**Product**
A remote-controlled robot that hangs on ropes inside an upright lime or cement kiln and breaks deposits and damaged brick off the wall with a hammer.

**Who needs it, and why**
- Kiln service contractors. Today people do this work under loose lining.
- The pilot sits outside the kiln and sees only what the robot shows him.
- Built to order, three a year, each for one customer. A premium product: reliability and safe recovery count for more than price.

**The work**
- Lined bores of 3.2 to 3.5 m, up to 40 m down.
- Strikes the wall square, all round, without being moved on its ropes.
- Holds still while it strikes.
- 190 J a blow, with the customers' 50 mm chisels.
- Takes other tools up to 160 kg, mounting frame included, with their centre of mass up to 0.5 m from the pivot that carries them.
- Clear, lit pictures of the working point at all times.

**Size and mass**
- Under 3 m high as it hangs, ready for lowering.
- Under 2,000 kg with the heaviest tool, without ropes and supply lines.

**What the site gives**
- A hoist with three ropes, which stay attached during work.
- Oil at 190 bar and 60 l/min, with a return; compressed air.
- 24 V DC, at most 290 W, and a data line.

**Environment**
- Lime dust and wet cleaning: IP65.
- A 10 kg brick falling 3 m from above must not disable it.

**Safety**
- On a stop, or if current fails, every axis holds its place.
- A jammed or overloaded tool makes the robot yield, not break.
- With current and oil pressure both lost, the crew must still get it out from above, with nobody entering the kiln.

**Service**
- Wearing parts are changed with hand tools on site.

**Design reasoning**

**Holding still on a rope**

I budget 1,500 kg for the robot. A first tally of the pieces comes nearer 1,750 kg, so I size for that plus 70 kg for the heaviest tool: 17.9 kN. On 40 m of rope, a sideways push of 1 kN moves such a pendulum 40 × 1/17.9 = 2.2 m. It must brace itself against the wall.

Three legs would centre it, but the lining is damaged by definition. If one of three feet breaks through, the other two cannot balance each other. With six, five remain. So the top is a star of six hydraulic legs. Their feet reach from 1,515 to 1,815 mm from the axis. The bores ask for 1,600 to 1,750, which leaves 85 mm a side for lowering in the narrowest one.

Each leg has a 50 mm cylinder at 100 bar: 10 N/mm² × 1,963 mm² = 19.6 kN. Its holding valve gives way at 130 bar, 25.5 kN. A small accumulator follows the foot as it beds in.

The hard case is slack ropes with three feet carrying everything. The weight puts 17.9/3 = 6.0 kN across a foot. A push of 7 kN on the chisel, 2.1 m below the feet in a low pose, tips the star and adds 7 × 2.1/(1.5 × 1.75) = 5.6 kN. I take 14 kN, to leave room for harder pushes and for weight off the axis. At 1,750 mm that is 14 × 1.28 = 17.9 kN·m at the leg's root. A plain beam would have to be heavy, so a 140 × 70 × 3 tube lies above the ram's guide and two 10 mm cheeks join them into one girder. With 6 mm cheeks I estimate 310 MPa at their worst edge, against 355/1.5 = 237, and the robot could drop on slack ropes. 10 mm raises the section modulus at the root from 79 to 115 cm³, which leaves 310 × 79/115 = 213 MPa. Two 30 mm pins, 114 mm apart, carry the moment into the hub as 157 kN each way.

**Facing the work**

The arm and the cameras must reach every side. With only a slewing arm, I would need cameras all round. Instead the whole frame slews under the star, and the rack with two camera pods, lamps and a scanner hangs from its rear end, looking forward. The rack also counterweights the arm.

The chisel's point lies 955 mm beyond the tool's pin. To strike square in these bores, that pin must stand 645 to 795 mm from the axis. A telescopic boom from a shoulder 245 mm out would have 400 mm for its closed length. A folding arm of 500, 800 and 915 mm sections goes down, back and out again, and folds up for lowering.

The arm could also press the chisel forward, but then three joints must move together to keep it square. I put the turret on a carriage with 600 mm of travel, which feeds in a straight line. It slides on milled tracks in dry acetal liners with 0.2 mm play a face; shims take up wear. The turret's own slew, 120° either way, works beside the frame's line.

**What each axis needs and has**

Oil is there anyway, so cylinders move the arm, without gearing. At 160 bar, at the shortest lever, with 160 kg, cradle included, 0.5 m beyond the tool's pin and sections estimated at 58, 46 and 38 kg:

- Arm 1: 60.3 kN × 96 mm = 5.8 kN·m, against 4.9 needed.
- Arm 2: 60.3 kN × 70 mm = 4.2 kN·m, against 3.6.
- Arm 3: 49.9 kN × 58 mm = 2.9 kN·m, against 2.4.
- Tilt: 25.4 kN × 66 mm = 1.7 kN·m, against 0.8. The last section is only 70 mm wide, so this cylinder has a 45 mm bore and works through a rocker and link.

Both slews are alike: a ball ring with 98 outside teeth, an 18-tooth pinion and a 250 cm³ oil motor. At 160 bar and 85% they give 250/(20π) × 0.85 × 98/18 × 160 = 2.9 kN·m, or 1.7 kN sideways at 1.75 m. The 600 N·m spring brake holds 3.3 kN·m. I estimate 18 kN·m of overturning at the upper ring: 4 × 18/(12 × 0.356) = 17 kN on the worst M12 bolt.

The holding valves of arm and carriage open at 200 bar, under the cylinders' 210, so an overload moves the arm.

**Three robots a year**

Nothing here pays for hard tooling. Hub, legs, frame, turret and arm are laser-cut plate and sawn tube, mostly S355, with S235 for the frame's beams and roof and for most folded pieces, welded. This asks for flat pieces with their holes cut in. Ring seats lose 1 mm to the mill after welding, because a ball ring needs a flat face. Pins are turned from 42CrMo4, and the arm's joints have pressed bronze bushes. The rack is 40 mm slotted aluminium profile, the electronics box folded sheet, and the turret covers formed ABS. I buy cylinders, rings, motors, valve banks, rotary unions, hammer, cameras and lamps.

**Lines across three moving joints**

Oil, air and current pass each slew in a rotary union with a slip ring. Between frame and carriage, six oil hoses, one air hose and two cables hang in loops from trolleys. On the arm, hoses run in clamps on both flanks. Each leg section and the hammer section limit their own pressure; the hammer gets 40 l/min at 110 bar.

A stop cuts the valves' current. The spools centre, a dump valve opens, and holding valves and brakes keep every axis where it is. For rescue, the crew feeds oil down the air hose. At 30 bar a valve turns it to the legs' rod sides, they draw in, and the ropes lift the robot out.

**Building and servicing**

Hub first, with ring, union and valves; then the six legs and the deck, frame, carriage, turret, and the arm from the root outward; hammer, rack and box last. Pins slide out by hand after a screw and a circlip. The 100 mm pinion passes the motor's 101.6 mm pilot hole, so it comes out with its drive.

**Check against the brief**

The model that follows doesn't have the changes asked for below yet, among them the rescue pump; they hold up its release.

- Bores of 3.2 to 3.5 m: met, feet reach 3.03 to 3.63 m.
- Wall struck square all round: met by geometry at both bores. With the arm's four joints at −60°, 76°, −16° and 99°, all in range, the chisel lies level, and 3 to 153 mm of travel put its pin 645 to 795 mm out.
- Holding still: to be tested. With six locked feet, a 7 kN feed adds 7/3 = 2.3 kN to 19.6, under 25.5. At the carriage's full 19.6 kN it would be 26.1, so the travel's pressure limit must come down.
- 190 J: 1.6 N/mm² of gas × 1,963 mm² × 0.06 m = 188 J; the hammer is rated at 190, to be tested. The chisel shank is 50 mm; the customers' retaining notches have to be checked against the 16 mm retainer.
- 160 kg tools: met on all four arm joints.
- Pictures: two lit cameras turn with the frame, with air jets on their glass; clarity in dust with the 10 W lamps, and the view past the turret when it is slewed, are to be tested.
- Height: met, 2.61 m to the line clamp's bolts.
- Mass: to be weighed, about 1,820 kg with the heaviest tool, which leaves 180 kg. The robot is some 250 kg over my own budget.
- Three ropes: the eyes stand 560 mm from the axis. I estimate that the centre of mass stays between them with the carriage out; to be tested.
- Oil supply: met in flow, the hammer takes 40 of 60 l/min. The 160 bar I count on after 40 m of hose has to be worked out.
- Current: not shown. Valves, controller, switch, lamps, air valves and safety relay take 5 + 1.7 + 1.5 + 1.7 + 0.4 + 0.2 = 10.5 A, or 252 W at 24 V. That allows seven valve coils at once, which the controller must enforce. The umbilical drops 2.6 V of the site's 24, and units that draw more to make up for it bring the total close to 290 W, so its cores must be thicker. The lamps have 10 W each, at the cost of light; with 20 W it would be 12.2 A and 293 W.
- IP65: to be tested.
- Falling brick: not met yet at the electronics box and the pods, elsewhere to be tested. I estimate a 42 mm dent in the 6 mm canopy, with 50 mm of room under it. All six of the deck's sectors have bars and panels, as a brick could fall through an open one; each sector weighs 7 kg. The electronics box reaches about 1,190 mm out with its door, and the pods' corners 1,160, past the panels' 1,048, so both need covers of their own.
- Stop and yielding: provided for, to be tested.
- Rescue: missed with the site's pressure lost, as its oil then has no source. It must come from an engine-driven pump at the reel, as a hand pump's trickle would run off through the hammer's open air line before it reached 30 bar. Flow and tank have to be worked out, and the whole rescue is to be tested.
- Hand-tool service: met for pins, liners and slew drives. The bronze bushes are pressed in, so a hand-screwed puller for them must come with the robot; it isn't in the model yet, and is to be tested. The bush that holds hardest sits at about 27 N/mm²: π × 48 × 40 × 27 × 0.15 = 24 kN. An M16 spindle needs 0.2 × 16 mm × 24 kN = 77 N·m for that, which a 400 mm spanner gives.
- Cost: not costed.

A weak spot I accept: in one working pose the arm yields at about 7 kN, long before the carriage's 19.6 kN is used. Another stays open: rack and pods should ring at 30 to 35 Hz, above the hammer's 10 to 20 Hz, but twice its rate takes that in and would shake the cameras. The rack must be stiffened, or those blow rates barred.

design.py (build123d, millimetres) builds the pieces and their assembly, and ends with product, the parts list, where each made piece names the folder of its shop programs. Part 1 of 6:

FILE: design.py
"""Rope-hung kiln demolition robot: a star of six bracing legs, a slewing frame under it, and a hammer arm on a carriage."""
import math
from contextlib import contextmanager
from functools import cache

from build123d import *


X, Y, Z = Vector(1, 0, 0), Vector(0, 1, 0), Vector(0, 0, 1)
UP = (Align.CENTER, Align.CENTER, Align.MIN)
DOWN = (Align.CENTER, Align.CENTER, Align.MAX)
SIDES = (-1, 1)


def polar(length, angle, start=(0, 0)):
    return (start[0] + length * math.cos(math.radians(angle)), start[1] + length * math.sin(math.radians(angle)))


def circle_of(count, diameter, first=0):
    return [polar(diameter / 2, first + k * 360 / count) for k in range(count)]


def both(points):
    """The points and their mirror images across x = 0."""
    return [*points, *((-x, *rest) for x, *rest in reversed(points))]


# -------------------- Sizes
DECK = 2189.5  # the deck bars' underside over the chisel's point; every other height is measured from it

# Standard parts. Screws are class 10.9; in tapped holes and in the box's walls they go in with locking and sealing compound
CLEAR = {3: 3.4, 4: 4.5, 5: 5.5, 6: 6.6, 8: 9, 10: 11, 12: 13.5, 16: 17.5, 20: 22}  # ISO 273 clearance holes
PITCH = {3: 0.5, 4: 0.7, 5: 0.8, 6: 1, 8: 1.25, 10: 1.5, 12: 1.75, 16: 2, 20: 2.5}
SOCKET_HEAD = {3: (5.5, 2.5), 4: (7, 3), 5: (8.5, 4), 6: (10, 5), 8: (13, 6), 10: (16, 8), 12: (18, 10)}  # ISO 4762: head, key
BUTTON_HEAD = {4: (7.6, 2.2, 2.5), 5: (9.5, 2.75, 3), 6: (10.5, 3.3, 4), 8: (14, 4.4, 5), 10: (17.5, 5.5, 6)}  # ISO 7380: head, height, key
FLANGE_HEAD = {6: (13.6, 1.2), 8: (17.8, 1.5), 10: (21.9, 2)}  # ISO 7380-2: the flange of a button head, and its thickness
HEX_HEAD = {6: (10, 4), 8: (13, 5.3), 10: (16, 6.4), 12: (18, 7.5), 16: (24, 10)}  # ISO 4017: across flats, height
SUNK_HEAD = {8: (17.9, 4.95, 5)}  # ISO 10642: head, depth of its cone, key
LOCK_NUT = {5: (8, 4.7, 6.2), 6: (10, 5.2, 7), 8: (13, 6.8, 9.2), 10: (16, 8.4, 11.4), 12: (18, 10.8, 14.4)}  # ISO 7040: flats, hexagon, height
WELD_NUT = (8, 14, 6.5)  # DIN 929: thread, flats, height
CIRCLIP = {25: (1.2, 23.9, 3, 4.4), 30: (1.5, 28.6, 3.5, 5), 40: (1.75, 37.5, 4.4, 6)}  # DIN 471: thickness, groove, back, lugs
CIRCLIP_GAP, CIRCLIP_LUG, CIRCLIP_HOLE = 4.2, 4, 2
EYE_D, EYE_SHANK, EYE_COLLAR, EYE_RING, EYE_WIRE, EYE_MIDDLE = 20, 30, 40, 56, 16, 35  # the sizes of DIN 580 M20
WASHER = (6.4, 18, 1.6)  # ISO 7093, for M6
DOWEL_D, DOWEL_L = 10, 24  # ISO 2338
SKIM = 1  # what the mill takes off a rolled or welded face

# Pins slide in by hand: a screw through the head keeps them from turning, a circlip backs it up
PIN_PLAY, PIN_HEAD_T, PIN_HEAD_OVER, PIN_END = 0.06, 3, 26, 5.5
# Forks are welded round a gauge, to 0.5 inside. Those of hub and turret are 5 to 6 wider than what they take, and shims are picked to suit
WIDE_FORK, PIN_FLOATS, ROCKER_FLOAT = 140, (1.5, 3), 0.4  # a circlip stands so far off a narrow fork, off a wide one, and off the rockers, which are loose plates
SHIM_RINGS = {25: (35, 1), 40: (50, 2)}  # DIN 988, for each bore: outside, and the middle thickness of the set
KEEPER, KEEPER_OUT = 6, 7.5  # the screw, and how far it stands from the shank
LOCKED_PIN, LOCK_SCREW, LOCK_PIT, LOCK_PLAY = 40, 12, 6, 0.5  # at wrist and tool a set screw locks the pin in its boss, and it turns in the fork's bushes
GREASE_THREAD, GREASE_PITCH, GREASE_THREAD_L, GREASE_HOLE_D, GREASE_REACH = 8, 1, 8, 3, 80
GREASE_HOLES = {25: (-28, 28), 40: (0,)}  # pin: from its middle
LEAD_IN, CENTRE_DEPTH = 1, 3.5
PRESS, BUSH_SHRINK = 0.08, 0.06  # a bush is this much larger than its seat, and its bore closes by this much as it is pressed in

# Grease nipple, DIN 71412 A
GREASE_NIPPLE_D = 8  # thread, major diameter
GREASE_NIPPLE_DEEP = 5.5  # length of the thread
GREASE_NIPPLE_AF = 9  # hexagon, across flats
GREASE_NIPPLE_BODY = 3  # height of the hexagon
GREASE_NIPPLE_ANGLE = 0  # the head's lean from the thread's axis
GREASE_NIPPLE_Z = 3  # height at which the head's axis leaves the thread's
GREASE_NIPPLE_OUT = 0  # along the head's axis to its foot
GREASE_NIPPLE_HEAD = 6.5  # diameter of the head's bead, which the coupler grips

# Oil cylinders with cross-tube eyes and a pad for the load-holding valve
#            bore, rod, tube, stroke, closed, pin, width of base eye, of rod eye (0: threaded rod end)
CYLINDERS = {"Leg": (50, 30, 60, 300, 480, 30, 68, 0),
             "Travel": (50, 36, 60, 600, 805, 25, 38, 38),
             "Lift": (80, 40, 92, 205, 427, 40, 147, 106),
             "Fold": (80, 40, 92, 220, 428, 40, 106, 72),
             "Reach": (63, 30, 73, 220, 428, 30, 72, 52),
             "Tilt": (45, 22, 52, 230, 447, 25, 38, 52)}
TRANSDUCERS, PLUG_AT, PLUG_D, PLUG_H = {"Leg": -Z, "Travel": Y}, 42, 18, 8  # a stroke transducer lies in these rods; the way its M12 socket looks
EYE_WALL, NECK, ROD_NECK, CYLINDER_BASE, PISTON_L, GLAND_L, GLAND_NOSE = 9, 30, 40, 18, 36, 50, 22
ROD_THREAD, ROD_THREAD_L, ROD_SHOULDER = 20, 30, 16
SEAL_W, SEAL_H, SEAL_SQUEEZE = 8, 4, 0.7  # seals are drawn at their free size
PAD_AT, PAD_D, PAD_H, PORT_D, PORT_PITCH, PORT_L = 75, 26, 6, 16.7, 1.337, 8  # G 3/8
PIPE_D = 10
VALVE_X, VALVE_W, VALVE_H, VALVE_PORTS = (-20, 70), 44, 34, (22, 44)  # the holding valve, from its banjo bolt
CARTRIDGE_D, CARTRIDGE_H, CARTRIDGES = 22, 12, (22, 54)
WORK_BAR, PEAK_BAR = 160, 190  # at full flow after the reel, and at the relief valve
BRACE_BAR, YIELD_BAR, DRAW_BAR = 100, 130, 140  # legs and travel push at their sections' limit; a leg's holding valve gives way; the travel draws in
RELIEF_BAR, CYLINDER_BAR = 200, 210  # the other holding valves give way, so that the arm yields to an overload; the cylinders' rating
HAMMER_FLOW, HAMMER_BAR, SHOCK_BAR = 40, 110, 117  # l/min and bar at the hammer's section, and its shock relief

# Ends of the frame's main hoses: a G 1/2 adapter, the swivel nut and the crimped ferrule
HALF_INCH, HALF_INCH_PITCH, HALF_INCH_L = 20.95, 1.814, 14  # G 1/2
HOSE_END_FLATS, HOSE_END_BORE, ADAPTER_L, SWIVEL_NUT_L, FERRULE_D, FERRULE_L, SWEEP_D, SWEEP_R = 27, 10, 8, 21, 28, 36, 16, 18
HOSE_END_L, SWEEP_OUT, PORT_DEEP = ADAPTER_L + SWIVEL_NUT_L + FERRULE_L, ADAPTER_L + SWIVEL_NUT_L + SWEEP_R, HALF_INCH_L + 1

# Hub: x runs out along a leg
LEGS, STAR_TURN = 6, -6
HUB_FLOOR_Z, HUB_FLOOR_T, HUB_FLOOR_R, HUB_ARM_END, HUB_ARM_HALF = -225, 15, 380, 585, 92
HUB_NOTCH_X, HUB_NOTCH_HALF = 520, 45
HUB_ROOF_Z, HUB_ROOF_T, HUB_ROOF_R, HUB_WELL_D, HUB_EAVE, HUB_EAVE_HALF = 75, 10, 470, 390, 605, 88
HUB_CHEEK_T, HUB_CHEEK_IN, HUB_CHEEK_NOSE, HUB_CHEEK_STEP = 10, 73, 505, -25
HUB_CHEEK_ROOT = (HUB_CHEEK_IN + HUB_CHEEK_T) / math.tan(math.pi / LEGS)  # the cheeks of neighbouring legs meet over the slew ring, and are welded together from the well
HUB_HATCH_END, HUB_HATCH_W = 400, 130  # the slew motor goes in here
HUB_WINDOW, HUB_GUSSET = ((250, 400), (-160, 25)), (8, 58)
EYE_R, EYE_PAD, EYE_PAD_T = 560, (80, 162), 25  # over every other leg, so that the centre of mass stays between the ropes
EYES = circle_of(3, 2 * EYE_R)
# A canopy keeps falling lining off the hub's valves, hoses and well; a clamp on it takes the pull of the reel's lines
CANOPY_Z, CANOPY_T, CANOPY_R, CANOPY_BEND, CANOPY_SKIRT, CANOPY_SLOPE = 355, 6, 450, 9, 75, 60
CANOPY_POSTS, CANOPY_POST_D, CANOPY_THREAD = circle_of(LEGS, 960, 180 / LEGS), 25, 20
CANOPY_POST_L = CANOPY_Z - HUB_ROOF_Z - HUB_ROOF_T
REEL_LANES = {"air": ("reel", 69), "umbilical": ("umbilical", 23), "pressure": ("reel", -23), "return": ("reel", -69)}  # kind of line, and place along the clamp
REEL_TURN, REEL_CLAMP, REEL_CLAMP_H, REEL_SLOT, REEL_SCREWS = 110, (250, 70), 50, (190, 46), both([(110, 0)])

# Leg
LEG_PIN_X, LEG_PIN_D, LEG_AXIS, LEG_OUT = 470, 30, -90, 70  # LEG_OUT: how far the ram stands out
BEAM_W, BEAM_H, BEAM_WALL, BEAM_R, BEAM_X, BEAM_Z = 140, 70, 3, 6, (430, 1460), 24
BEAM_SLEEVE_D = 42
GUIDE, GUIDE_WALL, GUIDE_R, GUIDE_X = 70, 5, 8, (940, 1452)  # cold-drawn precision tube, EN 10305-2, 0.3 either way inside
GUIDE_SCREWS, TUBE_RIB_X, TUBE_RIB = [(x, s * 17) for x in (1250, 1300) for s in SIDES], (1240, 1335), (12, 8, 3)  # the rib: width, height, edge
GUIDE_SCREW_L = GUIDE_WALL - 1  # their tips stay in the wall, and the slider runs over them
HEAD_X, HEAD_T, HEAD_BEND, HEAD_TOP, HEAD_EAVE, HEAD_RIDGE, HEAD_PLATE_T = (1335, 1480), 6, 8, 45, -135, -172, 20
HEAD_BOLT_X, HEAD_BOLT, HEAD_BOSS_D, HEAD_COLLAR_T, HEAD_DRAIN = 1375, 16, 50, 8, 14
SHEAR_D, SHEAR_PLAY, SHEAR_SEAT, SHEAR_FLANGE, SHEAR_FLANGE_T = 25, 0.03, 14, 36, 3  # fitted sleeves round the bolts carry the strut's force
HEAD_GAP = SHIM_RINGS[SHEAR_D][1]  # a shim ring fills it, between boss and shell
HEAD_BOSS_L, SHEAR_L = (BEAM_W - GUIDE) / 2 - HEAD_GAP, HEAD_COLLAR_T + HEAD_T + HEAD_GAP + SHEAR_SEAT - 2
STRUT_T, STRUT_END, STRUT_BELLY, STRUT_BELLY_X, STRUT_BOSS_D = 10, 1060, -192, (590, 820), 48
# The strut's cheeks rise to the beam and are welded along it, so that beam and strut bend as one girder
STRUT_WEB_END, STRUT_LAP, STRUT_WINDOWS, STRUT_WINDOW, STRUT_WINDOW_Z = 1320, 25, range(590, 1200, 150), (90, 34), -38
LEG_PINS = [(LEG_PIN_X, BEAM_Z), (LEG_PIN_X, LEG_AXIS)]  # in legs and hub alike they are reamed after welding, from one jig
LEG_SHIM_T, LEG_SHIM_R = 2.5, 26  # the middle one of a set from 1 to 4
STRUT_FLOOR_X, STRUT_FLOOR_T, STRUT_FLOOR_HALF = (885, 1165), 12, 52
SKID = [(842, 22), (872, 48), (935, 54), (1030, 26)]
SKID_T, SKID_SCREWS = 20, [(x, s * 19) for x in (905, 948) for s in SIDES]
GUARD_X, GUARD_T, GUARD_BEND, GUARD_Z = (592, 828), 3, 4, (-240, -168)
GUARD_EYE_X, GUARD_EYE_D, GUARD_WINDOWS, GUARD_WINDOW_L = 642, 58, (722, 785), 36
GUARD_WINDOW_W = 60  # the windows stop short of the bends
GUARD_SCREWS = [(x, -180) for x in (625, 800)]
LEG_VALVE_X, LEG_VALVE_H, LEG_CARTRIDGES = (-20, 130), 60, (84, 110)
GAUGE_D, GAUGE_L, GAUGE_Z = 19, 45, 14  # pressure sensor on the cylinder's side of the holding valve
STORE_D, STORE_L, STORE_Z, STORE_NECK = 64, 91, 37, (30, 14)  # an accumulator on the same side follows the foot as it beds in
RAM_D, RAM_PLAY, RAM_L, RAM_STEP_D, SLIDER_L, SLIDER_PLAY, SLIDER_CORNER = 50, 0.08, 536, 40, 25, 0.8, 8
SLIDER_RELIEF_R, SLIDER_RELIEF = 12, 1.5  # each face is hollowed for the tube's seam
SLIDER_WASHER_D, SLIDER_WASHER_T = 56, 4  # it shuts the slider in against the ram's shoulder
RAM_BUSH_D, RAM_BUSH_L, RAM_BUSH_FLANGE, RAM_BUSH_FLANGE_T = 58, 38, 68, 9
RAM_WIPER_D, RAM_WIPER_T, RAM_WIPER_LIP = 58, 5, 0.4
RAM_GREASE_W, RAM_GREASE_DEEP = 4, 0.75  # a groove outside the bush and one inside, level with the nipple
RAM_NIPPLE = (HEAD_X[1] - HEAD_PLATE_T / 2, BEAM_W / 2 + HEAD_T, LEG_AXIS)
FOOT_D, FOOT_H, FOOT_POINT, FOOT_TIP_D, FOOT_SHANK, FOOT_RELIEF = 54, 12, 13, 8, 28, 6
FOOT_HOOK_D = 6  # holes for a pin spanner
BRACKET_R, BRACKET_T, BRACKET_SCREWS = 20, 12, [(1054, 0), (1138, 0)]
MARKER_STUD, MARKER_THREAD, MARKER_CORE = 8, 17, 21
MARKER_AT, MARKER_R, MARKER_T, MARKER_CORNER, MARKER_POST_D, MARKER_POST_L = (1105, 45), 112, 25, 6, 30, 50
MARKERS = {1: ("White marker", 188), 2: ("White marker", -12), 4: ("Blue marker", 178), 5: ("Blue marker", 75)}  # leg: piece, and the way its corner points
MARKER_SIDES = (1, 1, 1, 1, -1, 1)

# Deck: bars lie across each sector, at these distances from the middle
BAR, BAR_WALL, BARS, BAR_END = 40, 3, {"Outer": 980, "Middle": 800, "Inner": 620}, 85
LUG_T, LUG_TIP, LUG_RAIL, LUG_ROOT_X = 6, 190, (117, 142), (512, 545)
LUG_BOLTS, LUG_SPARES = (104, 172), (127, 150)  # from the leg's middle
LUG_PLAY = 4  # the bolts lie in slots, and may stand so far either way along the bar
PANEL_T, PANELS, PANEL_GAP = 2, {"Outer": (716, 1048), "Inner": (545, 712)}, 90
RIM_HOLES, RIM_HOLE_D = [(1028, 230 * k) for k in (-1, 0, 1)], 8
BAR_SLEEVE_D, BAR_SLEEVE_PLAY = 10, 0.2  # the bolts clamp through these sleeves

# Slew ring and drive, the same at frame and turret: z = 0 is the face that bears the inner ring
# The seats are faced after welding, in one set-up with the motor's pilot; two dowels locate each half of the ring, one in a hole and one in a slot
MODULE, RING_TEETH, PINION_TEETH, BACKLASH = 5, 98, 18, 0.3
GEAR_CENTRES = MODULE * (RING_TEETH + PINION_TEETH) / 2
RING_BORE, RACE_D, RING_GAP, RING_H, RING_STEP, BALL_D, BALLS, SEAL_GROOVE = 322, 396, 2, 46, 10, 20, 30, 3
INNER_SCREWS, OUTER_SCREWS, RING_THREAD = circle_of(12, 356, 15), circle_of(12, 436, 15), 28
INNER_DOWELS, OUTER_DOWELS, DOWEL_OUT, DOWEL_PLAY, DOWEL_SLOT_PLAY = circle_of(2, 356), circle_of(2, 436), 13, 0.03, 1
RING_SEAT_D, RING_SEAT_BORE, RING_SEAT_T, MOUNT_PLATE_T, INNER_SEAT = 476, 402, 24, 15, (316, 416)
SEAT_EAR_R, SEAT_EAR_ANGLE = 14, 30  # a seat is clamped by these ears while it is faced
SEAT_EARS = circle_of(4, RING_SEAT_BORE - 2 * SEAT_EAR_R, SEAT_EAR_ANGLE)
MOUNT_T = MOUNT_PLATE_T - SKIM
RING_HEIGHT = RING_H + RING_STEP
MOTOR_PILOT, PILOT_PLAY, MOTOR_EARS, MOTOR_EAR_R, MOTOR_FLANGE_T = 101.6, 0.04, 146, 16, 16  # SAE B flange: the pinion passes the pilot's hole, and comes out with its drive
BRAKE_D, BRAKE_L, MOTOR_W, MOTOR_L, ENCODER_D, ENCODER_L = 108, 95, 88, 150, 58, 40
MOTOR_END = -MOUNT_T - MOTOR_FLANGE_T - BRAKE_L - MOTOR_L
MOTOR_PORTS = [(26, s * 26, MOTOR_END) for s in SIDES]
SHAFT_D, SHAFT_COLLAR, KEY_SEAT, KEY_SEAT_W, KEYWAY_TO, KEYWAY_W = 32, 40, 5, 9.97, 19.3, 10.04  # DIN 6885, shaft P9, hub D10
PARALLEL_KEY_B, PARALLEL_KEY_H, PARALLEL_KEY_L, PARALLEL_KEY_CHAMFER = 10, 8, 45, 0.5
PINION_Z, PINION_W, CAP_D, CAP_T = 3, 48, 48, 6
MOTOR_CM3, MOTOR_YIELD = 250, 0.85
HUB_DRIVE_ANGLE = 90

# Rotary union for oil and air, with its slip ring: z = 0 is the top of the hub's floor
UNION_D, UNION_H, UNION_FLANGE, UNION_FLANGE_T, UNION_ROTOR_D, UNION_FLATS, UNION_END = 130, 190, 184, 14, 100, 88, -145
UNION_SCREWS, UNION_GALLERIES, SLIP_RING_D, SLIP_RING_H = circle_of(4, 160, 45), (45, 95, 145), 56, 90
UNION_PORTS = {"pressure": (0, 0), "return": (1, 290), "air": (2, REEL_TURN), "bank pressure": (0, 180), "bank return": (1, 250)}  # gallery and angle
UNION_PORT_R, ELBOW_D, ELBOW_H, UNION_COLLAR, UNION_BORE = 95, 30, 35, (112, 162, 172), 20
UNION_AIR, UNION_AIR_Z = 45, -134  # under the frame's roof each flat of the rotor has one oil port; two air ports lie lower, so many degrees behind them
DRIVER_PLAY = 1.5  # a side, at the flats or stubs that turn a union's rotor
# In a fault the reel's air hose is fed with oil; a valve on the union's air port turns that oil to the hub's bank, to draw the legs in
RESCUE_W, RESCUE_H, RESCUE_NECK, RESCUE_OUTLET_Z, RESCUE_BAR = 36, 85, 15, 45, 30

# Sectional valve banks: the sections follow one another along y, the ports look to +z
SECTION_L, BANK_END_L, BANK_W, BANK_H, BANK_FOOT, BANK_PORT_X, COIL_D, COIL_L, NIPPLE_D, NIPPLE_H = 40, 40, 80, 78, 10, 18, 34, 28, 19, 10
HUB_SECTIONS, FRAME_SECTIONS, TURRET_SECTIONS = 7, 2, 4
# All the frame's oil passes its bank by G 1/2 ports in the end faces: x, end and z of each
BANK_MAINS = {"from filter": (0, -1, 22), "to manifold": (-20, -1, 59), "from manifold": (20, -1, 59), "to union": (0, 1, 52)}
BANK_RESCUE_Z = 62  # the emergency port in the hub bank's end face
HUB_BANK = Rot(0, 0, 210) * Pos(330, 0, HUB_ROOF_Z + HUB_ROOF_T)
HUB_FILTER = Rot(0, 0, 150) * Pos(340, 0, HUB_ROOF_Z + HUB_ROOF_T) * Rot(180, 0, 0)
SENSOR_HUB = Rot(0, 0, 330) * Pos(340, 0, HUB_ROOF_Z + HUB_ROOF_T) * Rot(0, 0, 90)

# Frame: y runs from the rack to the free end
FRAME_Y, FRAME_IN, FRAME_OUT, FRAME_T, FRAME_BEND, FRAME_H = (-920, 1060), 330, 402, 8, 10, 138
SADDLE_PLATE, SADDLE_PLATE_T, SADDLE_RING_T = ((-355, 355), (-330, 330)), 15, 11  # they carry the slew ring across to the side beams
ROOF_TOP, ROOF_T, ROOF_HALF = HUB_FLOOR_Z + SKIM - RING_HEIGHT - SADDLE_RING_T - SADDLE_PLATE_T, 6, 365
FRAME_TOP = ROOF_TOP - ROOF_T
FRAME_LOW = FRAME_TOP - FRAME_H
BEAM_GUSSET_Y, BEAM_GUSSET_T = -895, 10  # they back the flanges that the rack hangs on
WEB_HOLE_D, WEB_HOLES, END_T, RIBS, RIB_T, RIB_H = 60, range(-770, 1000, 160), 10, (-290, 290, 680), 10, 45
RIB_SLOT_X, RIB_SLOT_H, LINES_Z = (60, 180), 24, FRAME_TOP - 22  # the lines run under the roof
OIL_WAY, RIB_BELLY, RIB_BELLY_X = 46, 74, (195, 225)  # a made-up main hose goes through a window so wide, in ribs and shelf; the rib is deeper there
TRACK_X, TRACK_Y, TRACK_T, TRACK_BOLT_X, TRACK_SPARE_D = (281, 400), (-838, FRAME_Y[1]), 20, 376, 20  # both faces and both edges are milled
# A flat bar is welded under each side beam. Then both are milled in one set-up, to a seat and a shoulder for the track, and drilled with the beams
TRACK_SEAT_X, TRACK_SEAT_Y, TRACK_SEAT_BAR, TRACK_SEAT_T = (350, 410), (-790, FRAME_Y[1]), 10, 6
TRACK_BOLTS = (-700, -545, -170, 75, 200, 345, 470, 620, 820, 1010)
TRACK_SPARES = (-620, 137, 272, 408, 545, 720, 885, 950)
TRACK_TOP = FRAME_LOW - TRACK_SEAT_T
TRACK_LOW = TRACK_TOP - TRACK_T
CLAMP_BAR_X, CLAMP_BAR_T = (350, 400), 10  # under the nuts, inside the side beam
STOP_X, STOP_W, STOP_L, STOP_T, STOPS = 306, 50, 142, 20, {989: SIDES, -443: (-1,)}  # y: sides. The cylinder ends the travel; these catch the carriage if it breaks away
STOP_SCREWS, STOP_THREAD, STOP_CORE = [(STOP_X, s * 42) for s in SIDES], 12, 16
SWITCH_X, SWITCH_Y, SWITCH_T, SWITCH_SCREWS = (332, 400), (-480, -235), 8, [(386, -455), (386, -262)]
SWITCH_HOLES = [(358, -425), (352, -352), (362, -295)]
LID_X, LID_L, LID_T, LID_SCREWS, LIDS = (322, 400), 135, 4, (340, 382), {-62: SIDES, -302: (1,)}  # y: sides
SHELF_Y, SHELF_Z, SHELF_T, SHELF_WINDOW = (-850, -490), -438, 10, ((45, 150), (-790, -520))
TRAVEL_Z, TRAVEL_OUT, ANCHOR_REACH, LUG_R, LUG_IN, CYLINDER_LUG_T = -395, 20, 65, 26, 20, 12
TRAVEL_PIN_Y = FRAME_Y[0] + END_T + ANCHOR_REACH
FRAME_BANK = Pos(-165, -605, SHELF_Z) * Rot(0, 180, 0)
FILTER_AT, FILTER_HEAD, FILTER_D, FILTER_L, FILTER_SCREWS, FILTER_PORT_Z = (195, -727), (60, 70, 90), 56, 215, [(0, -20), (0, 20)], -25
OIL_LANE = FILTER_AT[0] + FILTER_HEAD[0] / 2 + SWEEP_OUT  # pressure runs so far to the right of the middle, and return to the left
FILTER_SHIFT = 10  # the filter is slid so far inward, that its hose end passes the track on the way down
SHIELD_Y, SHIELD_T, SHIELD_BEND = (-772, -516), 3, 4
SHIELD_LINE = [(35, SHELF_Z), (0, SHELF_Z), (0, -625), (-62, -690), (-272, -690), (-272, TRACK_LOW), (-312, TRACK_LOW)]
SHIELD_SCREWS, SHIELD_COLUMNS, SHIELD_ROWS = (-610, -540), (-232, -190, -135, -95), (-728, -648, -568)
SHIELD_SCREW_X, SHIELD_HOLE = (22, -298), [(-14, -28), (12, -28), (14, 4), (0, 28), (-14, 22)]

# Carriage, in the frame's coordinates
TURRET_Y, TURRET_TURN = 65, -2
CARRIAGE_T, CARRIAGE_Y, CARRIAGE_NOSE, CARRIAGE_TAIL = 15, (-350, 265), 315, -435
CARRIAGE_LOW = (TRACK_TOP + TRACK_LOW - CARRIAGE_T) / 2
LUG_REACH = TRAVEL_Z - CARRIAGE_LOW - CARRIAGE_T
STRIP_X, STRIP_L, STRIP_T, STRIP_SCREW_X, STRIP_SCREWS = (245, 305), 596, 20, 262, [sum(CARRIAGE_Y) / 2 + 135 * k for k in range(-2, 3)]
STRIP_SINK_D, STRIP_SINK = 18, 11
SLIDE_PLAY, LINER_T, LINER_GAP, STRIP_SHIM_T = 0.2, 4, 1, 1  # acetal liners run dry, with this play at each face; a thinner shim takes up their wear
LAND = CARRIAGE_T / 2 - SKIM  # the milled faces that bear the strips, from the carriage's middle
LINER_X, LINER_BACK = TRACK_X[0] - SLIDE_PLAY - LINER_T, TRACK_T / 2 + SLIDE_PLAY + LINER_T
WIPER_T, WIPER_PRESS, WIPER_BACK, WIPER_TOP, WIPER_SCREWS, WIPER_THREAD = 3, 0.3, 2, 26, [(256, 20.5), (294, 20.5)], 12  # at each end of a strip; they also keep its liner in
WELL_D, RISER_AT, RISER_D = 101, (148, -307), 60  # the turret's union and the lines pass through these
TOW_Y, TOW_X, TOW_HALF, TOW_T, TOW_BEND, TOW_H = -383, (170, 585), 50, 5, 6, 50
TOW_PAD_X, TOW_PAD_T, TOW_SCREWS = (172, 240), 25, [(x, TOW_Y + s * 22) for x in (188, 224) for s in SIDES]
TOW_TOP = CARRIAGE_LOW - TOW_PAD_T

# The turret's rotary union, with its slip ring: z = 0 is the carriage's underside
SWIVEL_D, SWIVEL_Z, SWIVEL_FLANGE, SWIVEL_FLANGE_T, SWIVEL_SCREWS = 100, (-24, 68), 150, 14, circle_of(4, 130, 45)
SWIVEL_PORT_Z, SWIVEL_PORTS = 48, {"pressure": -45, "return": 0, "air": 45}  # angle
SWIVEL_ROTOR_D, SWIVEL_COLLAR, SWIVEL_RING_H = 60, (72, 52, 60), 36
# The rotor's outlet block has a stub for each line. They reach through the turret's base, which turns the rotor by them, and the lines are screwed on under it
SWIVEL_BLOCK, SWIVEL_WEB, SWIVEL_BAR, STUB_D, STUB_END = (-66, -32), 70, 34, 30, -98

# A lug on the turret meets a stop under the carriage 5 degrees past each end of the range
SLEW_STOP_AT, SLEW_STOP_R, SLEW_STOP_T, SLEW_LUG_Y, SLEW_LUG_HALF, SLEW_LUG_H = 125, (118, 158), 25, (130, 150), 35, 74

# Festoon
RAIL_X, RAIL_Z, RAIL_Y, RAIL_W, RAIL_H, RAIL_WALL, RAIL_SLOT = 466, -470, (-900, 765), 32, 30, 2, 12
HANGERS, HANGER_T, HANGER_RIM = (-870, -110, 660), 8, 12
TROLLEYS, TROLLEY_L, SADDLE_R, SADDLE_Z, SADDLE_X = (-680, -510), 60, 35, -560, (-58, 92)
MANIFOLD_L, MANIFOLD_W, MANIFOLD_H, MANIFOLD_SCREWS = 150, 70, 50, (14, 36)
GALLERY_Y, GALLERY_Z, GALLERY_D, GALLERY_L, OUTLETS = 19, -25, 15, 134, (62, 92, 122)
MOUTH_SPOT_D, OUTLET_D, OUTLET_SPOT_D, OUTLET_L = 28, 13.15, 22, 14  # ports to ISO 1179-1, with spot faces: G 1/2 in, G 1/4 out
MANIFOLD_X, MANIFOLD_Y, MOUTH_L, MOUTH_THREAD = 350, -800, 22, 16

# Turret: y points to the tool, from the turret's axis
BASE_TOP = CARRIAGE_LOW - RING_SEAT_T - RING_HEIGHT + SKIM
BASE_LOW = BASE_TOP - MOUNT_PLATE_T
COVER_PLAN = [(150, -228, 100), (262, -100, 140), (262, 80, 200), (224, 210, 35)]
COVER_NOSE, COVER_IN, COVER_REAR, COVER_TOP, COVER_LOW, COVER_CROWN, COVER_EDGE, COVER_T = 288, 110, -186, BASE_TOP + 1, -850, 900, 25, 3
BASE_TAIL = [(-175, -190), (-205, -190, 5), (-228, -300, 40), (-180, -372, 30), (-100, -385, 20), (60, -385, 10), (80, -435, 10), (210, -435, 10), (210, -290, 30), (165, -204)]
LINE_X, LINE_PITCH, SIGHT_HOLE_D = 108, 50, 40  # the union's stubs stand in two rows; a leak shows at the hole between them
STUBS = {name: (s * LINE_X, k * LINE_PITCH / 2) for name, s, k in (("left return", -1, -1), ("left pressure", -1, 1), ("air", -1, 3),
                                                                   ("cables", 1, -3), ("right pressure", 1, -1), ("right return", 1, 1), ("hammer return", 1, 3))}
TURRET_DRIVE_ANGLE = 238
BANK_SPACER_D, BANK_SPACER_L = 20, 50  # the banks hang so far under the base, that a spanner reaches the ring's bolts
TURRET_BANKS = [Pos(s * 186, 0, BASE_LOW - BANK_SPACER_L) * Rot(0, 180, 0) for s in SIDES]
JUNCTION_X, JUNCTION_Y, JUNCTION_H, JUNCTION_SCREWS = (97, 208), (-425, -295), 75, [(107, -412), (195, -308)]
CHEEK_IN, CHEEK_T, DOUBLER_T, DOUBLER_D, SHOULDER_BOSS = 76, 12, 8, 78, 144
CHEEK_HOLE, CHEEK_HOLE_D = (-160, -592), 24  # for the left bank's lead

# Arm, folded: each section is drawn along its own y axis
SHOULDER, LIFT_BASE = (200, -760), (-330, -680)
ARM_1, ARM_2, ARM_3 = 500, 800, 915
ARM_1_ANGLE, ARM_2_ANGLE, TOOL_ANGLE = -18, 23, -9
ELBOW = polar(ARM_1, ARM_1_ANGLE, SHOULDER)
WRIST = polar(-ARM_2, ARM_2_ANGLE, ELBOW)
LIFT_EYE, FOLD_BASE = polar(140, 153), polar(540, 168, (ARM_1, 0))  # on arm 1
REACH_BASE, FOLD_EYE = polar(540, 11), polar(130, -13, (ARM_2, 0))  # on arm 2, from the wrist
FOLD_EAR_R = ROD_NECK - 2  # arm 2's sides clear the gland of the closed fold cylinder
REACH_EYE, TILT_EYE, ROCKER_AT, ROCKER_L, ROCKER_ANGLE = (-125, 0), (126, -75), (733, 5), 184, 210  # on arm 3
CRANK_L, CRANK_ANGLE = 100, 217.5
KNEE, CRANK_PIN = polar(ROCKER_L, ROCKER_ANGLE, ROCKER_AT), polar(CRANK_L, CRANK_ANGLE, (ARM_3, 0))
LINK_L = math.dist(KNEE, CRANK_PIN)
HEARTS = {"turret": (0, -620), 1: (200, 20), 2: (440, 0), 3: (40, 0), "cradle": (0, -100)}  # the pins' screws lie toward these
RANGES = {"turret slew": (-120, 120), "arm 1": (-90, 0), "arm 2": (0, 110), "arm 3": (-120, 0), "tilt": (0, 130)}
UNFOLD = {"arm 1": {"travel": 400, "arm 2": 50}, "arm 2": {"arm 1": -45}}  # the controller makes room with the other joints first
#       half width, side, web, and for top and bottom web: from, to, height of the upper face
BOXES = {1: (66, 12, 8, (48, 383, 31), (45, 368, -36)),
         2: (52, 15, 6, (185, 768, 24), (300, 800, -63)),
         3: (35, 8, 6, (100, 830, 38), (-85, 700, -34))}
# Past these flat stretches the webs are bent to shut each box against twisting: in arm 1 and 2 one web is welded to the other at the fork, in arm 3 they run on to the pins' bosses
WEB_BEND, WEB_SEAM_ANGLE = 2.5, 35  # the inside radius, in thicknesses; where a web meets a boss, from the arm's axis
WEB_RAMP_WAY = 180 - ARM_2_ANGLE  # arm 2's bottom web rises parallel to the folded arm 3
WEB_DRAIN_D, WEB_DRAINS = 10, {1: (265, 0), 2: (110, WEB_RAMP_WAY)}  # by the shut end: how far from where the bottom web's flat starts, and which way
BUSHES = {40: (48, 40, 58), 25: (31, 25, 40)}  # pin: outside, length, collar
BUSH_COLLAR, BOSS_WALL, SIDE_GAP, PIN_BOSS_D, KEY_HOLE_D = 1.5, 11, 2, 60, 16
FORK_IN, FORK_T = BOXES[3][0] + SIDE_GAP, BOXES[2][1] + DOUBLER_T  # the forks at wrist and tool are alike
ROCKER_T, ROCKER_R, LINK_T, LINK_R, LINK_WEB, LINK_WEB_T = 10, 26, 15, 24, (45, 215), 6
ROCKER_GRIP = 2 * (FORK_IN + ROCKER_T)
TILT_VALVE_SCREWS, ROD_GUARD_X, ROD_GUARD_HALF, ROD_GUARD_T, ROD_GUARD_LIP, ROD_GUARD_HOLE = [(5, 0), (52, 0)], (-42, 175), 23, 4, 18, 12
CLAMPS = {1: [(290, 0)], 2: [(250, -18), (620, -18)], 3: [(303, 0), (561, 0)]}
CLAMP_L, CLAMP_W, CLAMP_H, LANE, LANES = 60, 30, 57, 16, {28: 21, 48: 13}  # how far a lane stands off the arm: its bore
COUPLINGS, COUPLING_D, COUPLING_FLATS = {-1: (-LANE, LANE), 1: (-LANE,)}, 23, 24
COUPLING_STEPS = [(45, 0), (14, 1), (26, 0), (12, 1), (17, 0)]  # from each clamp to the middle: length, hexagon or round
SENSORS, SENSOR_L, SENSOR_W, SENSOR_H, SENSOR_PITCH = {1: (160, -2), 2: (440, -20), 3: (432, 0)}, 64, 40, 14, 50

# Cradle: the origin is the pin at the arm's end, the chisel points to -z
CRADLE_TOP, CRADLE_T, EAR_T = -145, 20, FORK_T - DOUBLER_T
CRADLE_LOW = CRADLE_TOP - CRADLE_T
CRADLE = [(168, -128, 10), (168, 125, 35), (100, 165, 25), (98, 267, 8)]
CRADLE_WINDOW = [(106, 14, 8), (150, 14, 8), (150, 116, 20), (106, 141, 6)]
CRADLE_HOLES = [(x, y) for x in (-84, -60, -37, 0, 37, 60, 84) for y in (214, 248)] + [(s * 19, 231) for s in SIDES]
CRADLE_HOLE_D, TOOL_SENSOR, CRADLE_SCREWS = 10, (45, -105), both([(125, 140)])
HOOD_FOOT, HOOD_FOOT_T, HOOD_SCREWS = [(120, -196, 15), (172, -130, 15), (172, 4, 3)], 6, both([(150, -108), (150, -46)])
HOOD_TOP = CRADLE_LOW - HOOD_FOOT_T
LASER_HOOD, LASER_HOOD_T, LASER_HOOD_Y, HOOD_NOTCH = [(122, HOOD_TOP), (96, -265)], 5, (-146, 0), ((-58, 58), (-52, 20))
RIB_LINE, RIB_PLATE_T, WHOLE_RIB_Y, HALF_RIB_Y = [(138, HOOD_TOP), (138, -215), (108, -302)], 8, -76, (-24, 0)
LASERS, LASER_D, LASER_L = [(s * 50, -110) for s in SIDES], 18, 62

# Hammer: the origin is the middle of its top face
HAMMER_Y, HAMMER_W, HAMMER_D, HAMMER_CORNER = 118, 110, 102, 14
GAS_L, BODY_L, FRONT_L, GAS_ROOM_D = 110, 230, 220, 68
HAMMER_FLANGE, HAMMER_FLANGE_T, HAMMER_SCREWS = ((-100, 100), (-78, 78)), 16, [(x * 81, y * 61) for x in SIDES for y in SIDES]
PORT_BLOCK, HAMMER_PORT_X, HAMMER_PORTS, HAMMER_PORT_Z, HAMMER_PORT_D = ((-100, 100), (-45, 32), (-255, -135)), 128, (-32, -5), (-160, -110), 24
TIE_RODS, TIE_D, TIE_NUT, TIE_END, TIE_THREAD = [(x * 39, y * 35) for x in SIDES for y in SIDES], 16, 24, -385, 45
PISTON_D, PISTON_LAND_D, PISTON_Z, PISTON_LANDS = 50, 56, (-400, -100), ((-302, -272), (-242, -207))  # drawn where it strikes the chisel that the wall has pushed in
BLOW, DRIVE_ON, GAS_BAR, PISTON_GRAMS = 60, 12, 16, 4850  # it rises so far above that place, and may drive the chisel so far on
HAMMER_SEALS = (-128, -334)
CHISEL_D, CHISEL_Z, CHISEL_POINT, CHISEL_FLOAT = 50, (-790, -425), 75, 25
TOOL_BUSH_D, TOOL_BUSH_L, RETAINER_D, RETAINER_AT = 76, 130, 16, (26, -462)
NOSE, NOSE_RIM, NOSE_HOLLOW, NOSE_RING_D = -GAS_L - BODY_L - FRONT_L, 7, 2, 82  # its face is hollow between a rim and the ring round the bush

# Rack: it hangs from the frame's end and leans toward the work; in its own frame y points to the work
RACK_AT, RACK_LEAN = (0, -850, -476), 17
PROFILE, PROFILE_SLOT, PROFILE_LIP, PROFILE_CORE = 40, 8.2, 4.5, 6.8  # 40 mm profile with 8 mm slots
PROFILE_ROOM = [(10, 15.5), (10, 12.5), (5.3, 7.8)]
# No head or nut bears on a slot's lips: it lies on a steel plate, or is sunk to the profile's core. M8 is tightened to 20 N m and M6 to 9
CORE_SEATS = {8: (18.5, PROFILE_ROOM[-1][1]), 6: (15, 7)}  # counterbore, and its floor from the profile's middle
POST_X, POST_Y, POST_Z, UPRIGHT_X, CROSS_BARS, TOP_BAR_Z = 355, -42, (-680, -8), 170, (-430, -310, -270), -205
SILL_Z, BACK_Y = POST_Z[0] + PROFILE / 2, POST_Y - PROFILE
RACK_FOOT_T, RACK_FOOT_BOLTS, END_THREAD = 12, (-45, -100, -155), 24
RACK_SHIM_T, RACK_SHIM_W = 2, 36  # cut to suit the welded feet
NUT_PLATE_T = 6  # under the nuts of the feet's bolts
RACK_FOOT_X = POST_X + PROFILE / 2 + RACK_SHIM_T
# A stay on each side ties the post, at the pod's bracket, to the track; its holes are slots
RACK_STAY_T, RACK_STAY_BEND, RACK_STAY_R, RACK_STAY_Y, RACK_STAY_FOOT, RACK_STAY_PLAY = 8, 12, 22, (-682, -568), 44, 3
RACK_STAY_SCREWS, RACK_STAY_ENDS = [(352, -663), (352, -587)], [(-2, -455), (-2, -505)]  # in the track, and in the bracket
TIE_PLATE, TIE_PLATE_T = [(180, -99), (312, -99), (358, -70), (358, -24), (180, -24)], 6
TIE_SCREWS = [(x, POST_Y) for x in (205, 263, 321)] + [(x, BACK_Y) for x in (192, 228, 264, 300)]
SLOT_NUT = (19, 7.8, 5, 2.5, 2.2)  # hammer nut, slot 8: length, width, depth, bevel, neck
SCANNER_Y, SCANNER_SCREWS = -40, [(s * 48, BACK_Y) for s in SIDES]
SCANNER = [(0, 0), (80, 0), (80, -50), (74, -56), (62, -60), (60, -112), (50, -128), (30, -136), (16, -137), (16, -133), (0, -133)]
AIR_VALVE, AIR_VALVE_Z, AIR_INLET_AT, AIR_INLET_L, AIR_NIPPLE_D, AIR_OUTLET_L = (26, 32, 70), -600, 25, 52, 11, 14
AIR_BLOCK, AIR_BLOCK_H = ((-20, 20), (BACK_Y - 15, POST_Y + 12)), 26  # it stands on the lower back bar, and shares the supply between the valves' inlets

# Box and hood
BOX_HALF, BOX_Y, BOX_Z, BOX_T, BOX_BEND = 360, (-380, BACK_Y - PROFILE / 2), (-692, -175), 2.5, 4
BOX_SCREWS = [(s * 300, z) for s in SIDES for z in (SILL_Z, TOP_BAR_Z)]
DOOR_RIM, DOOR_EAR, DOOR_EAR_HALF, DOOR_LIP, GASKET_T = 22, 42, 25, 14, 6  # the foam is drawn free, and is squeezed by a third, to the rivet nuts' heads
DOOR_SCREWS = [(x, z) for x in (21 - BOX_HALF, 0, BOX_HALF - 21) for z in (BOX_Z[0] + 21, BOX_Z[1] - 21)] + both([(BOX_HALF - 21, sum(BOX_Z) / 2)])
RIVET_NUT_D, RIVET_NUT_HEAD, RIVET_NUT_HEAD_T, RIVET_NUT_L, RIVET_NUT_DEPTH = 9, 13, 4, 21.5, 17  # M6, spacer head, closed end
GLAND_D, GLAND_NOSE_D, GLAND_FLATS, GLAND_H, GLAND_THREAD, GLAND_NUT_T, GLAND_PITCH, GLAND_Z = 25, 20, 29, 26, 9, 3.5, 44, -370
# A gland seals one cable, or two thin leads so far to each side of its middle; the box's glands from left to right
TWIN, GLAND_USES = 4.5, ("left pod", "left air", "supply", "stop and uplink", "hub valves", "hub and travel", "scanner", "frame valves", "frame", "turret valves", "turret", "right air", "right pod")
TWIN_GLANDS = ("left pod", "stop and uplink", "hub and travel", "right pod")
GLANDS = {use: (GLAND_PITCH * (k - len(GLAND_USES) // 2), GLAND_Z) for k, use in enumerate(GLAND_USES)}
# Stiff buffers put the chassis at 45 Hz, over twice the hammer's fastest rate, and take the edge off each blow
BUFFERS, BUFFER_D, BUFFER_H, BUFFER_SCREW, BUFFER_THREAD = [(s * 265, z) for s in SIDES for z in (-608, -480)], 50, 25, 10, 10
CHASSIS, CHASSIS_T, CHASSIS_BEND, CHASSIS_LIP = ((-295, 295), (-637, -403)), 4, 4, 16  # its long edges are folded toward the wall
CHASSIS_Y = BOX_Y[1] - BOX_T - BUFFER_H - CHASSIS_T
#        size, and sockets along and across
UNITS = {"Controller": ((200, 110, 45), (5, 2)), "Ethernet switch": ((160, 80, 35), (4, 2)), "Safety relay": ((120, 70, 70), (4, 1)), "Inclinometer": ((80, 50, 25), (1, 1)), "Sensor hub": ((240, 76, 40), (8, 2))}
IN_BOX, SOCKET_PITCH, SOCKET_D, SOCKET_H = {"Controller": (-145, -580), "Ethernet switch": (-165, -460), "Safety relay": (25, -590), "Inclinometer": (-25, -450)}, (24, 36), 14, 12
BOARD_AT, BOARD, BOARD_T, BOARD_HOLES, STANDOFF_H = (170, -500), (150, 150), 1.6, both([(70, -70), (35, -5), (70, 70)]), 10
HOOD_LINE, HOOD_HALF, HOOD_T, HOOD_BEND = [(-150, -732), (-195, -768), (-440, -768), (-440, -330)], 470, 3, 30
HOOD_BOLTS, STAY_Y, STAY_T, STAY_TOP, STAY_HALF, STAY_FOOT = [(s * 432, y) for s in SIDES for y in (-218, -358)], -288, 5, -600, 82, 82
STAY_SCREWS = [(y, z) for y in (-60, 60) for z in (-622, -655)]

# Pods: seen from behind, y up from the top, z back from the front face
POD_X, POD_Y, POD_Z, POD_T, POD_DEPTH, POD_BEND = 610, 62, -410, 2, 160, 2.5
POD_FRONT = [(180, 0), (180, -195), (54, -340)]
POD_KEEL_DROP, POD_FLARE = 100, 20
POD_WINDOW, POD_NOTCH_HALF, POD_NOTCH_TOP, POD_NOTCH_BACK = ((22, 154), (-159, -45)), 34, -215, 32
POD_LID_T, POD_TAB, POD_TAB_GAP, POD_SCREW_IN = 4, 30, 12, 22
POD_SCREW_SPREAD = {"keel": 0.5, "facet": 0.65, "side": 0.6}  # each of these faces has two screws, so much of its rim apart
PANE, PANE_T, LAMP, LAMP_CELLS, LAMP_Y, CAMERA_Y, CAMERA_D, CAMERA_L, CAMERA_W = ((-166, 166), (-171, -33)), 4, (120, 72, 50), (4, 2), -56, -280, 60, 80, 64
LAMPS = [(s * sum(POD_WINDOW[0]) / 2, LAMP_Y) for s in SIDES]
POD_DIP = 45  # lamps and camera are clamped between two stays each, and aimed so far down from the pod's axis, at the chisel
AIM_REACH, AIM_W, AIM_T, AIM_BEND, AIM_FOOT, AIM_HOLE, AIM_THREAD = 108, 24, 4, 4, 34, 24, 10
#        piece, its place, and for each stay: its back, and the way that its foot points
AIMED = [*(("Work lamp", (x, y), [(x + s * (LAMP[0] / 2 + AIM_T), -s) for s in SIDES]) for x, y in LAMPS), ("Camera", (0, CAMERA_Y), [(s * CAMERA_W / 2, s) for s in SIDES])]
NOZZLE_AT, NOZZLE_D, NOZZLE_L, POD_GLAND = (46, -310), 10, 143, (0, -60)
# A pod's bracket lies under the screws of five bars, and its arm, a channel, backs the pod's lid from side to side
POD_BACK, POD_BRACKET_X, POD_BRACKET_T = POD_Y - POD_T - POD_DEPTH - POD_LID_T, POST_X + PROFILE / 2, 15

POD_BRACKET = [(-22, -250, 5), (-62, -250, 5), (-62, -420, 30), (-160, -495, 10), (-160, -645, 10), (-105, -680, 10), (-22, -680, 5), (-22, -560, 30), (20, -525, 15), (20, -435, 15), (-22, -400, 30)]
POST_SCREWS, BACK_SCREW = [(POST_Y, z) for z in (SILL_Z, *CROSS_BARS)], (BACK_Y, SILL_Z)
POD_ARM_Z, POD_ARM_H, POD_ARM_END, POD_ARM_T, POD_ARM_BEND, POD_ARM_DEEP = -570, 130, 790, 4, 4, (50, 24)  # its flanges, at the bracket and at the tip
POD_ARM_SCREWS = [(x, s * 40) for x in (-162, 0, 162) for s in SIDES]  # from the pod's middle, and from the arm's
POD_ARM_X = POD_BRACKET_X + POD_BRACKET_T
POD_TAG = ((-46, 46), (-24, 34))

# Ropes, hoses and cables
# Each ends at its port, socket or eye: but for the ends of the frame's main hoses, crimped fittings, plugs and shackles are not drawn
HOSE, GREY = "#1c1d1e rubber", "#8b8f86 rubber"
LINES = {"rope": (12, "steel"), "reel": (24, HOSE), "umbilical": (16, HOSE), "return": (22, HOSE), "feed": (20, HOSE), "hammer": (20, HOSE), "main": (17, HOSE), "work": (12, HOSE), "festoon": (13, GREY), "air": (12, HOSE), "pod air": (8, "#3f7fc4 plastic"),
         "cable": (10, HOSE), "grey cable": (10, GREY), "lead": (7, HOSE), "sleeve": (24, GREY)}
BEND_DIAMETERS, REEL_Z, REEL_SLACK = 3, 900, (320, 120)  # ropes and reel lines are drawn up to this height; under their clamp they swerve between these
HUB_DROP_R, HUB_LANE_Z, HUB_ARCH_Z, HUB_SERVES = 165, -165, 225, (60, HUB_DRIVE_ANGLE, 120, 180, 240, 300, 360)
HUB_RING_R, HUB_LEAD_Z, STROKE_LANE, GAUGE_RISE_R = 245, 165, (182, -28), 146  # the sensors' leads rise in the well and run round it
FESTOON_LANES, FESTOON_LOW, FESTOON_LOOP_R = (420, 434, 448, 462, 476, 490, 520, 533, 546), -770, 45
RACK_LANE_Y, RACK_WAY_Y, BOX_LANE_Y, BOX_LAYERS, AIR_LANE_X, CABLE_Z = -4, -880, -250, 10, 152, LINES_Z + 6
MAIN_LANES, MAIN_RISE_Y = (-812, -838), -392  # pressure and return pass behind the valve shield; the return rises in front of the shelf
SWIVEL_LANES, SWIVEL_ARCH_Z, BANK_LOOP_Z = {"pressure": 90, "return": 116}, -385, -762
GAP_X, GAP_Z, GAP_SLANT, HAMMER_GAP_X, ELBOW_LOOP_R, TOOL_LOOP_X = 99, (-785, -812, -875), 45, 92, 100, 268
TERMINALS = {"supply": (-62, 50),  # on the stop board
             **{name: (-68, 28 - 13 * k) for k, name in enumerate(("controller", "switch", "relay", "contacts", "hub valves", "frame valves", "turret valves"))},
             **{name: (68, 50 - 16 * k) for k, name in enumerate(("left lamps", "right lamps", "left air", "right air", "control"))}}
SOCKETS = {"Controller": ("power", "Ethernet", "control", "relay", "inclinometer", "hub", "frame", "turret", "travel"),
           "Ethernet switch": ("power", "controller", "uplink", "scanner", "left camera", "right camera"),
           "Safety relay": ("power", "contacts", "stop loop", "signal"), "Inclinometer": ("bus",)}


# -------------------- Ways of drawing
def closed(arcs):
    """A face inside a chain of corners, each (entry, middle, exit), with straight lines between them."""
    edges = []
    for (a, m, b), (c, _, _) in zip(arcs, arcs[1:] + arcs[:1]):
        if (b - a).length > 1e-6:
            edges.append(Edge.make_three_point_arc(a, m, b))
        if (c - b).length > 1e-6:
            edges.append(Edge.make_line(b, c))
    face = Face(Wire(edges))
    return face if face.normal_at().Z > 0 else -face


def rounded(corners, radius=0):
    """A polygon through (x, y) or (x, y, fillet)."""
    points, arcs = [Vector(c[0], c[1]) for c in corners], []
    for k, p in enumerate(points):
        r = corners[k][2] if len(corners[k]) > 2 else radius
        u, v = (points[k - 1] - p).normalized(), (points[(k + 1) % len(points)] - p).normalized()
        half = math.acos(u.dot(v)) / 2
        arcs.append((p + u * (r / math.tan(half)), p + (u + v).normalized() * (r / math.sin(half) - r), p + v * (r / math.tan(half))))
    return closed(arcs)


def belt(circles):
    """The outline that a belt takes anticlockwise round circles (x, y, radius); it passes inside those of negative radius."""
    normals, arcs = [], []
    for a, b in zip(circles, circles[1:] + circles[:1]):
        run = Vector(b[0] - a[0], b[1] - a[1])
        normals.append(math.degrees(math.atan2(run.Y, run.X) - math.acos((a[2] - b[2]) / run.length)))
    for k, (x, y, r) in enumerate(circles):
        turn = (normals[k] - normals[k - 1]) % 360 - 360 * (r < 0)
        arcs.append(tuple(Vector(*polar(r, normals[k - 1] + turn * f, (x, y))) for f in (0, 0.5, 1)))
    return closed(arcs)


def bent(line, thickness, radius):
    """The section of a bent sheet that lies to the left of a line of points."""
    points, near, far = [Vector(*p) for p in line], [], []
    ways = [(b - a).normalized() for a, b in zip(points, points[1:])]
    for k, p in enumerate(points):
        u, v = ways[max(k - 1, 0)], ways[min(k, len(ways) - 1)]
        q, turn = p + Z.cross(u + v) * (thickness / (1 + u.dot(v))), u.cross(v).Z
        near.append((p.X, p.Y, (radius + thickness * (turn > 0)) * (abs(turn) > 1e-9)))
        far.append((q.X, q.Y, (radius + thickness * (turn < 0)) * (abs(turn) > 1e-9)))
    return rounded(near + far[::-1])


def flange(a, b, thickness, radius, angle, length):
    """A bend and its straight flange along the edge a to b of a sheet on z = 0 that lies to the left; a positive angle folds it up."""
    a, b = Vector(*a), Vector(*b)
    back = (radius + thickness * (angle > 0)) * math.tan(math.radians(abs(angle)) / 2)
    section = bent([(0, 0), (back, 0), polar(back + length, angle, (back, 0))], thickness, radius)
    return Solid.extrude(Plane(a, x_dir=(b - a).cross(Z), z_dir=a - b) * section, b - a)


def holes(points, diameter):
    """Round holes in the sketch that is being drawn."""
    with Locations(*[tuple(p[:2]) for p in points]):
        Circle(diameter / 2, mode=Mode.SUBTRACT)


def slots(points, diameter, play, angle=0):
    """Slots in the sketch that is being drawn, which give a screw so much play either way at that angle."""
    with Locations(*[tuple(p[:2]) for p in points]):
        SlotCenterToCenter(2 * play, diameter, rotation=angle, mode=Mode.SUBTRACT)


def aim(point, way):
    """A place at point whose z axis points that way."""
    return Location(Plane(Vector(*point), z_dir=way))


def bore(points, way, diameter, depth):
    """Holes in the part that is being built, from each point that way."""
    with Locations(*[aim(p, way) for p in points]):
        Cylinder(diameter / 2, depth, align=UP, mode=Mode.SUBTRACT)


def boss(points, way, diameter, height):
    with Locations(*[aim(p, way) for p in points]):
        Cylinder(diameter / 2, height, align=UP)


def block(xs, ys, zs, mode=Mode.ADD):
    with Locations((min(xs), min(ys), min(zs))):
        Box(*(abs(b - a) for a, b in (xs, ys, zs)), align=Align.MIN, mode=mode)


def plate(outline, thickness, *drilled, windows=()):
    """A flat piece on z = 0: its outline, then (points, diameter) for each size of hole."""
    with BuildPart() as part:
        with BuildSketch():
            add(outline)
            for window in windows:
                add(window, mode=Mode.SUBTRACT)
            for points, diameter in drilled:
                holes(points, diameter)
        extrude(amount=thickness)
    return part.part


def oblong(xs, ys, radius=0):
    return rounded([(xs[0], ys[0]), (xs[1], ys[0]), (xs[1], ys[1]), (xs[0], ys[1])], radius)


def centred(size, radius=0):
    return oblong(*((-v / 2, v / 2) for v in size), radius)


def disc(diameter):
    return Face(Wire.make_circle(diameter / 2))


def turned(profile):
    """A round piece about z from its half section, (diameter, z) at each corner."""
    with BuildPart() as part:
        with BuildSketch(Plane.XZ):
            add(rounded([(d / 2, z) for d, z in profile]))
        revolve(axis=Axis.Z)
    return part.part


def sleeve(outside, inside, length, edge=0.5):
    """A ring from z = 0, with a lead-in at both ends of its bore."""
    return turned([(inside + 2 * edge, 0), (outside, 0), (outside, length), (inside + 2 * edge, length), (inside, length - edge), (inside, edge)])


def box_tube(width, height, wall, radius):
    return oblong((-width / 2, width / 2), (-height / 2, height / 2), radius) - oblong((wall - width / 2, width / 2 - wall), (wall - height / 2, height / 2 - wall), max(radius - wall, 0))


def keepers(heart, *pins):
    """The tapped holes for the screws that keep pins, each (place, diameter); they lie toward the plate's heart."""
    return [tuple(Vector(*at) + (Vector(*heart) - Vector(*at)).normalized() * (d / 2 + KEEPER_OUT)) for at, d in pins], KEEPER


def across_x(x, y=0, z=0):
    """The place of a flat piece that is drawn in y and z, and is thick from x on."""
    return Pos(x, y, z) * Location(Plane.YZ)


def across_y(y, x=0, z=0):
    """The place of a flat piece that is drawn in x and z, and is thick from y back."""
    return Pos(x, y, z) * Location(Plane.XZ)


# -------------------- Pieces
def make_socket_screw(d, length):
    head, key = SOCKET_HEAD[d]
    with BuildPart() as screw:
        Cylinder(head / 2, d, align=UP)
        Cylinder(d / 2, length, align=DOWN)
        with BuildSketch(Plane.XY.offset(d)):
            RegularPolygon(key / 2, 6, major_radius=False)
        extrude(amount=-d / 2, mode=Mode.SUBTRACT)
    return screw.part


def make_button_screw(d, length):
    head, height, key = BUTTON_HEAD[d]
    with BuildPart() as screw:
        add(turned([(0, -length), (d, -length), (d, 0), (head, 0), (head, 0.25 * height), (0.75 * head, 0.75 * height), (1.25 * key, height), (0, height)]))
        with BuildSketch(Plane.XY.offset(height)):
            RegularPolygon(key / 2, 6, major_radius=False)
        extrude(amount=-0.6 * height, mode=Mode.SUBTRACT)
    return screw.part


def make_flange_screw(d, length):
    rim, thickness = FLANGE_HEAD[d]
    with BuildPart() as screw:
        add(make_button_screw(d, length))
        Cylinder(rim / 2, thickness, align=UP)
    return screw.part


def make_hex_bolt(d, length):
    flats, height = HEX_HEAD[d]
    with BuildPart() as bolt:
        with BuildSketch():
            RegularPolygon(flats / 2, 6, major_radius=False)
        extrude(amount=height)
        Cylinder(d / 2, length, align=DOWN)
    return bolt.part


def make_set_screw(d, length):
    with BuildPart() as screw:
        Cylinder(d / 2, length, align=DOWN)
        with BuildSketch():
            RegularPolygon(d / 4, 6, major_radius=False)
        extrude(amount=-d / 2, mode=Mode.SUBTRACT)
    return screw.part


def make_sunk_screw(d, length):
    """The top of its head lies on z = 0."""
    head, depth, key = SUNK_HEAD[d]
    with BuildPart() as screw:
        add(turned([(0, -length), (d, -length), (d, -depth), (head, 0), (0, 0)]))
        with BuildSketch():
            RegularPolygon(key / 2, 6, major_radius=False)
        extrude(amount=-0.6 * depth, mode=Mode.SUBTRACT)
    return screw.part


def make_dowel():
    return turned([(0, 0), (DOWEL_D - 2, 0), (DOWEL_D, 1), (DOWEL_D, DOWEL_L - 1), (DOWEL_D - 2, DOWEL_L), (0, DOWEL_L)])


def make_shim_ring(d):
    outside, thickness = SHIM_RINGS[d]
    return plate(disc(outside), thickness, ([(0, 0)], d))


def make_weld_nut():
    d, flats, height = WELD_NUT
    return plate(rounded(circle_of(6, flats / math.cos(math.pi / 6))), height, ([(0, 0)], d))


def make_lock_nut(d):
    flats, hexagon, height = LOCK_NUT[d]
    with BuildPart() as nut:
        with BuildSketch():
            RegularPolygon(flats / 2, 6, major_radius=False)
        extrude(amount=hexagon)
        Cylinder(0.45 * flats, height, align=UP)
        Cylinder(d / 2, height, align=UP, mode=Mode.SUBTRACT)
    return nut.part


def make_large_washer():
    return plate(disc(WASHER[1]), WASHER[2], ([(0, 0)], WASHER[0]))
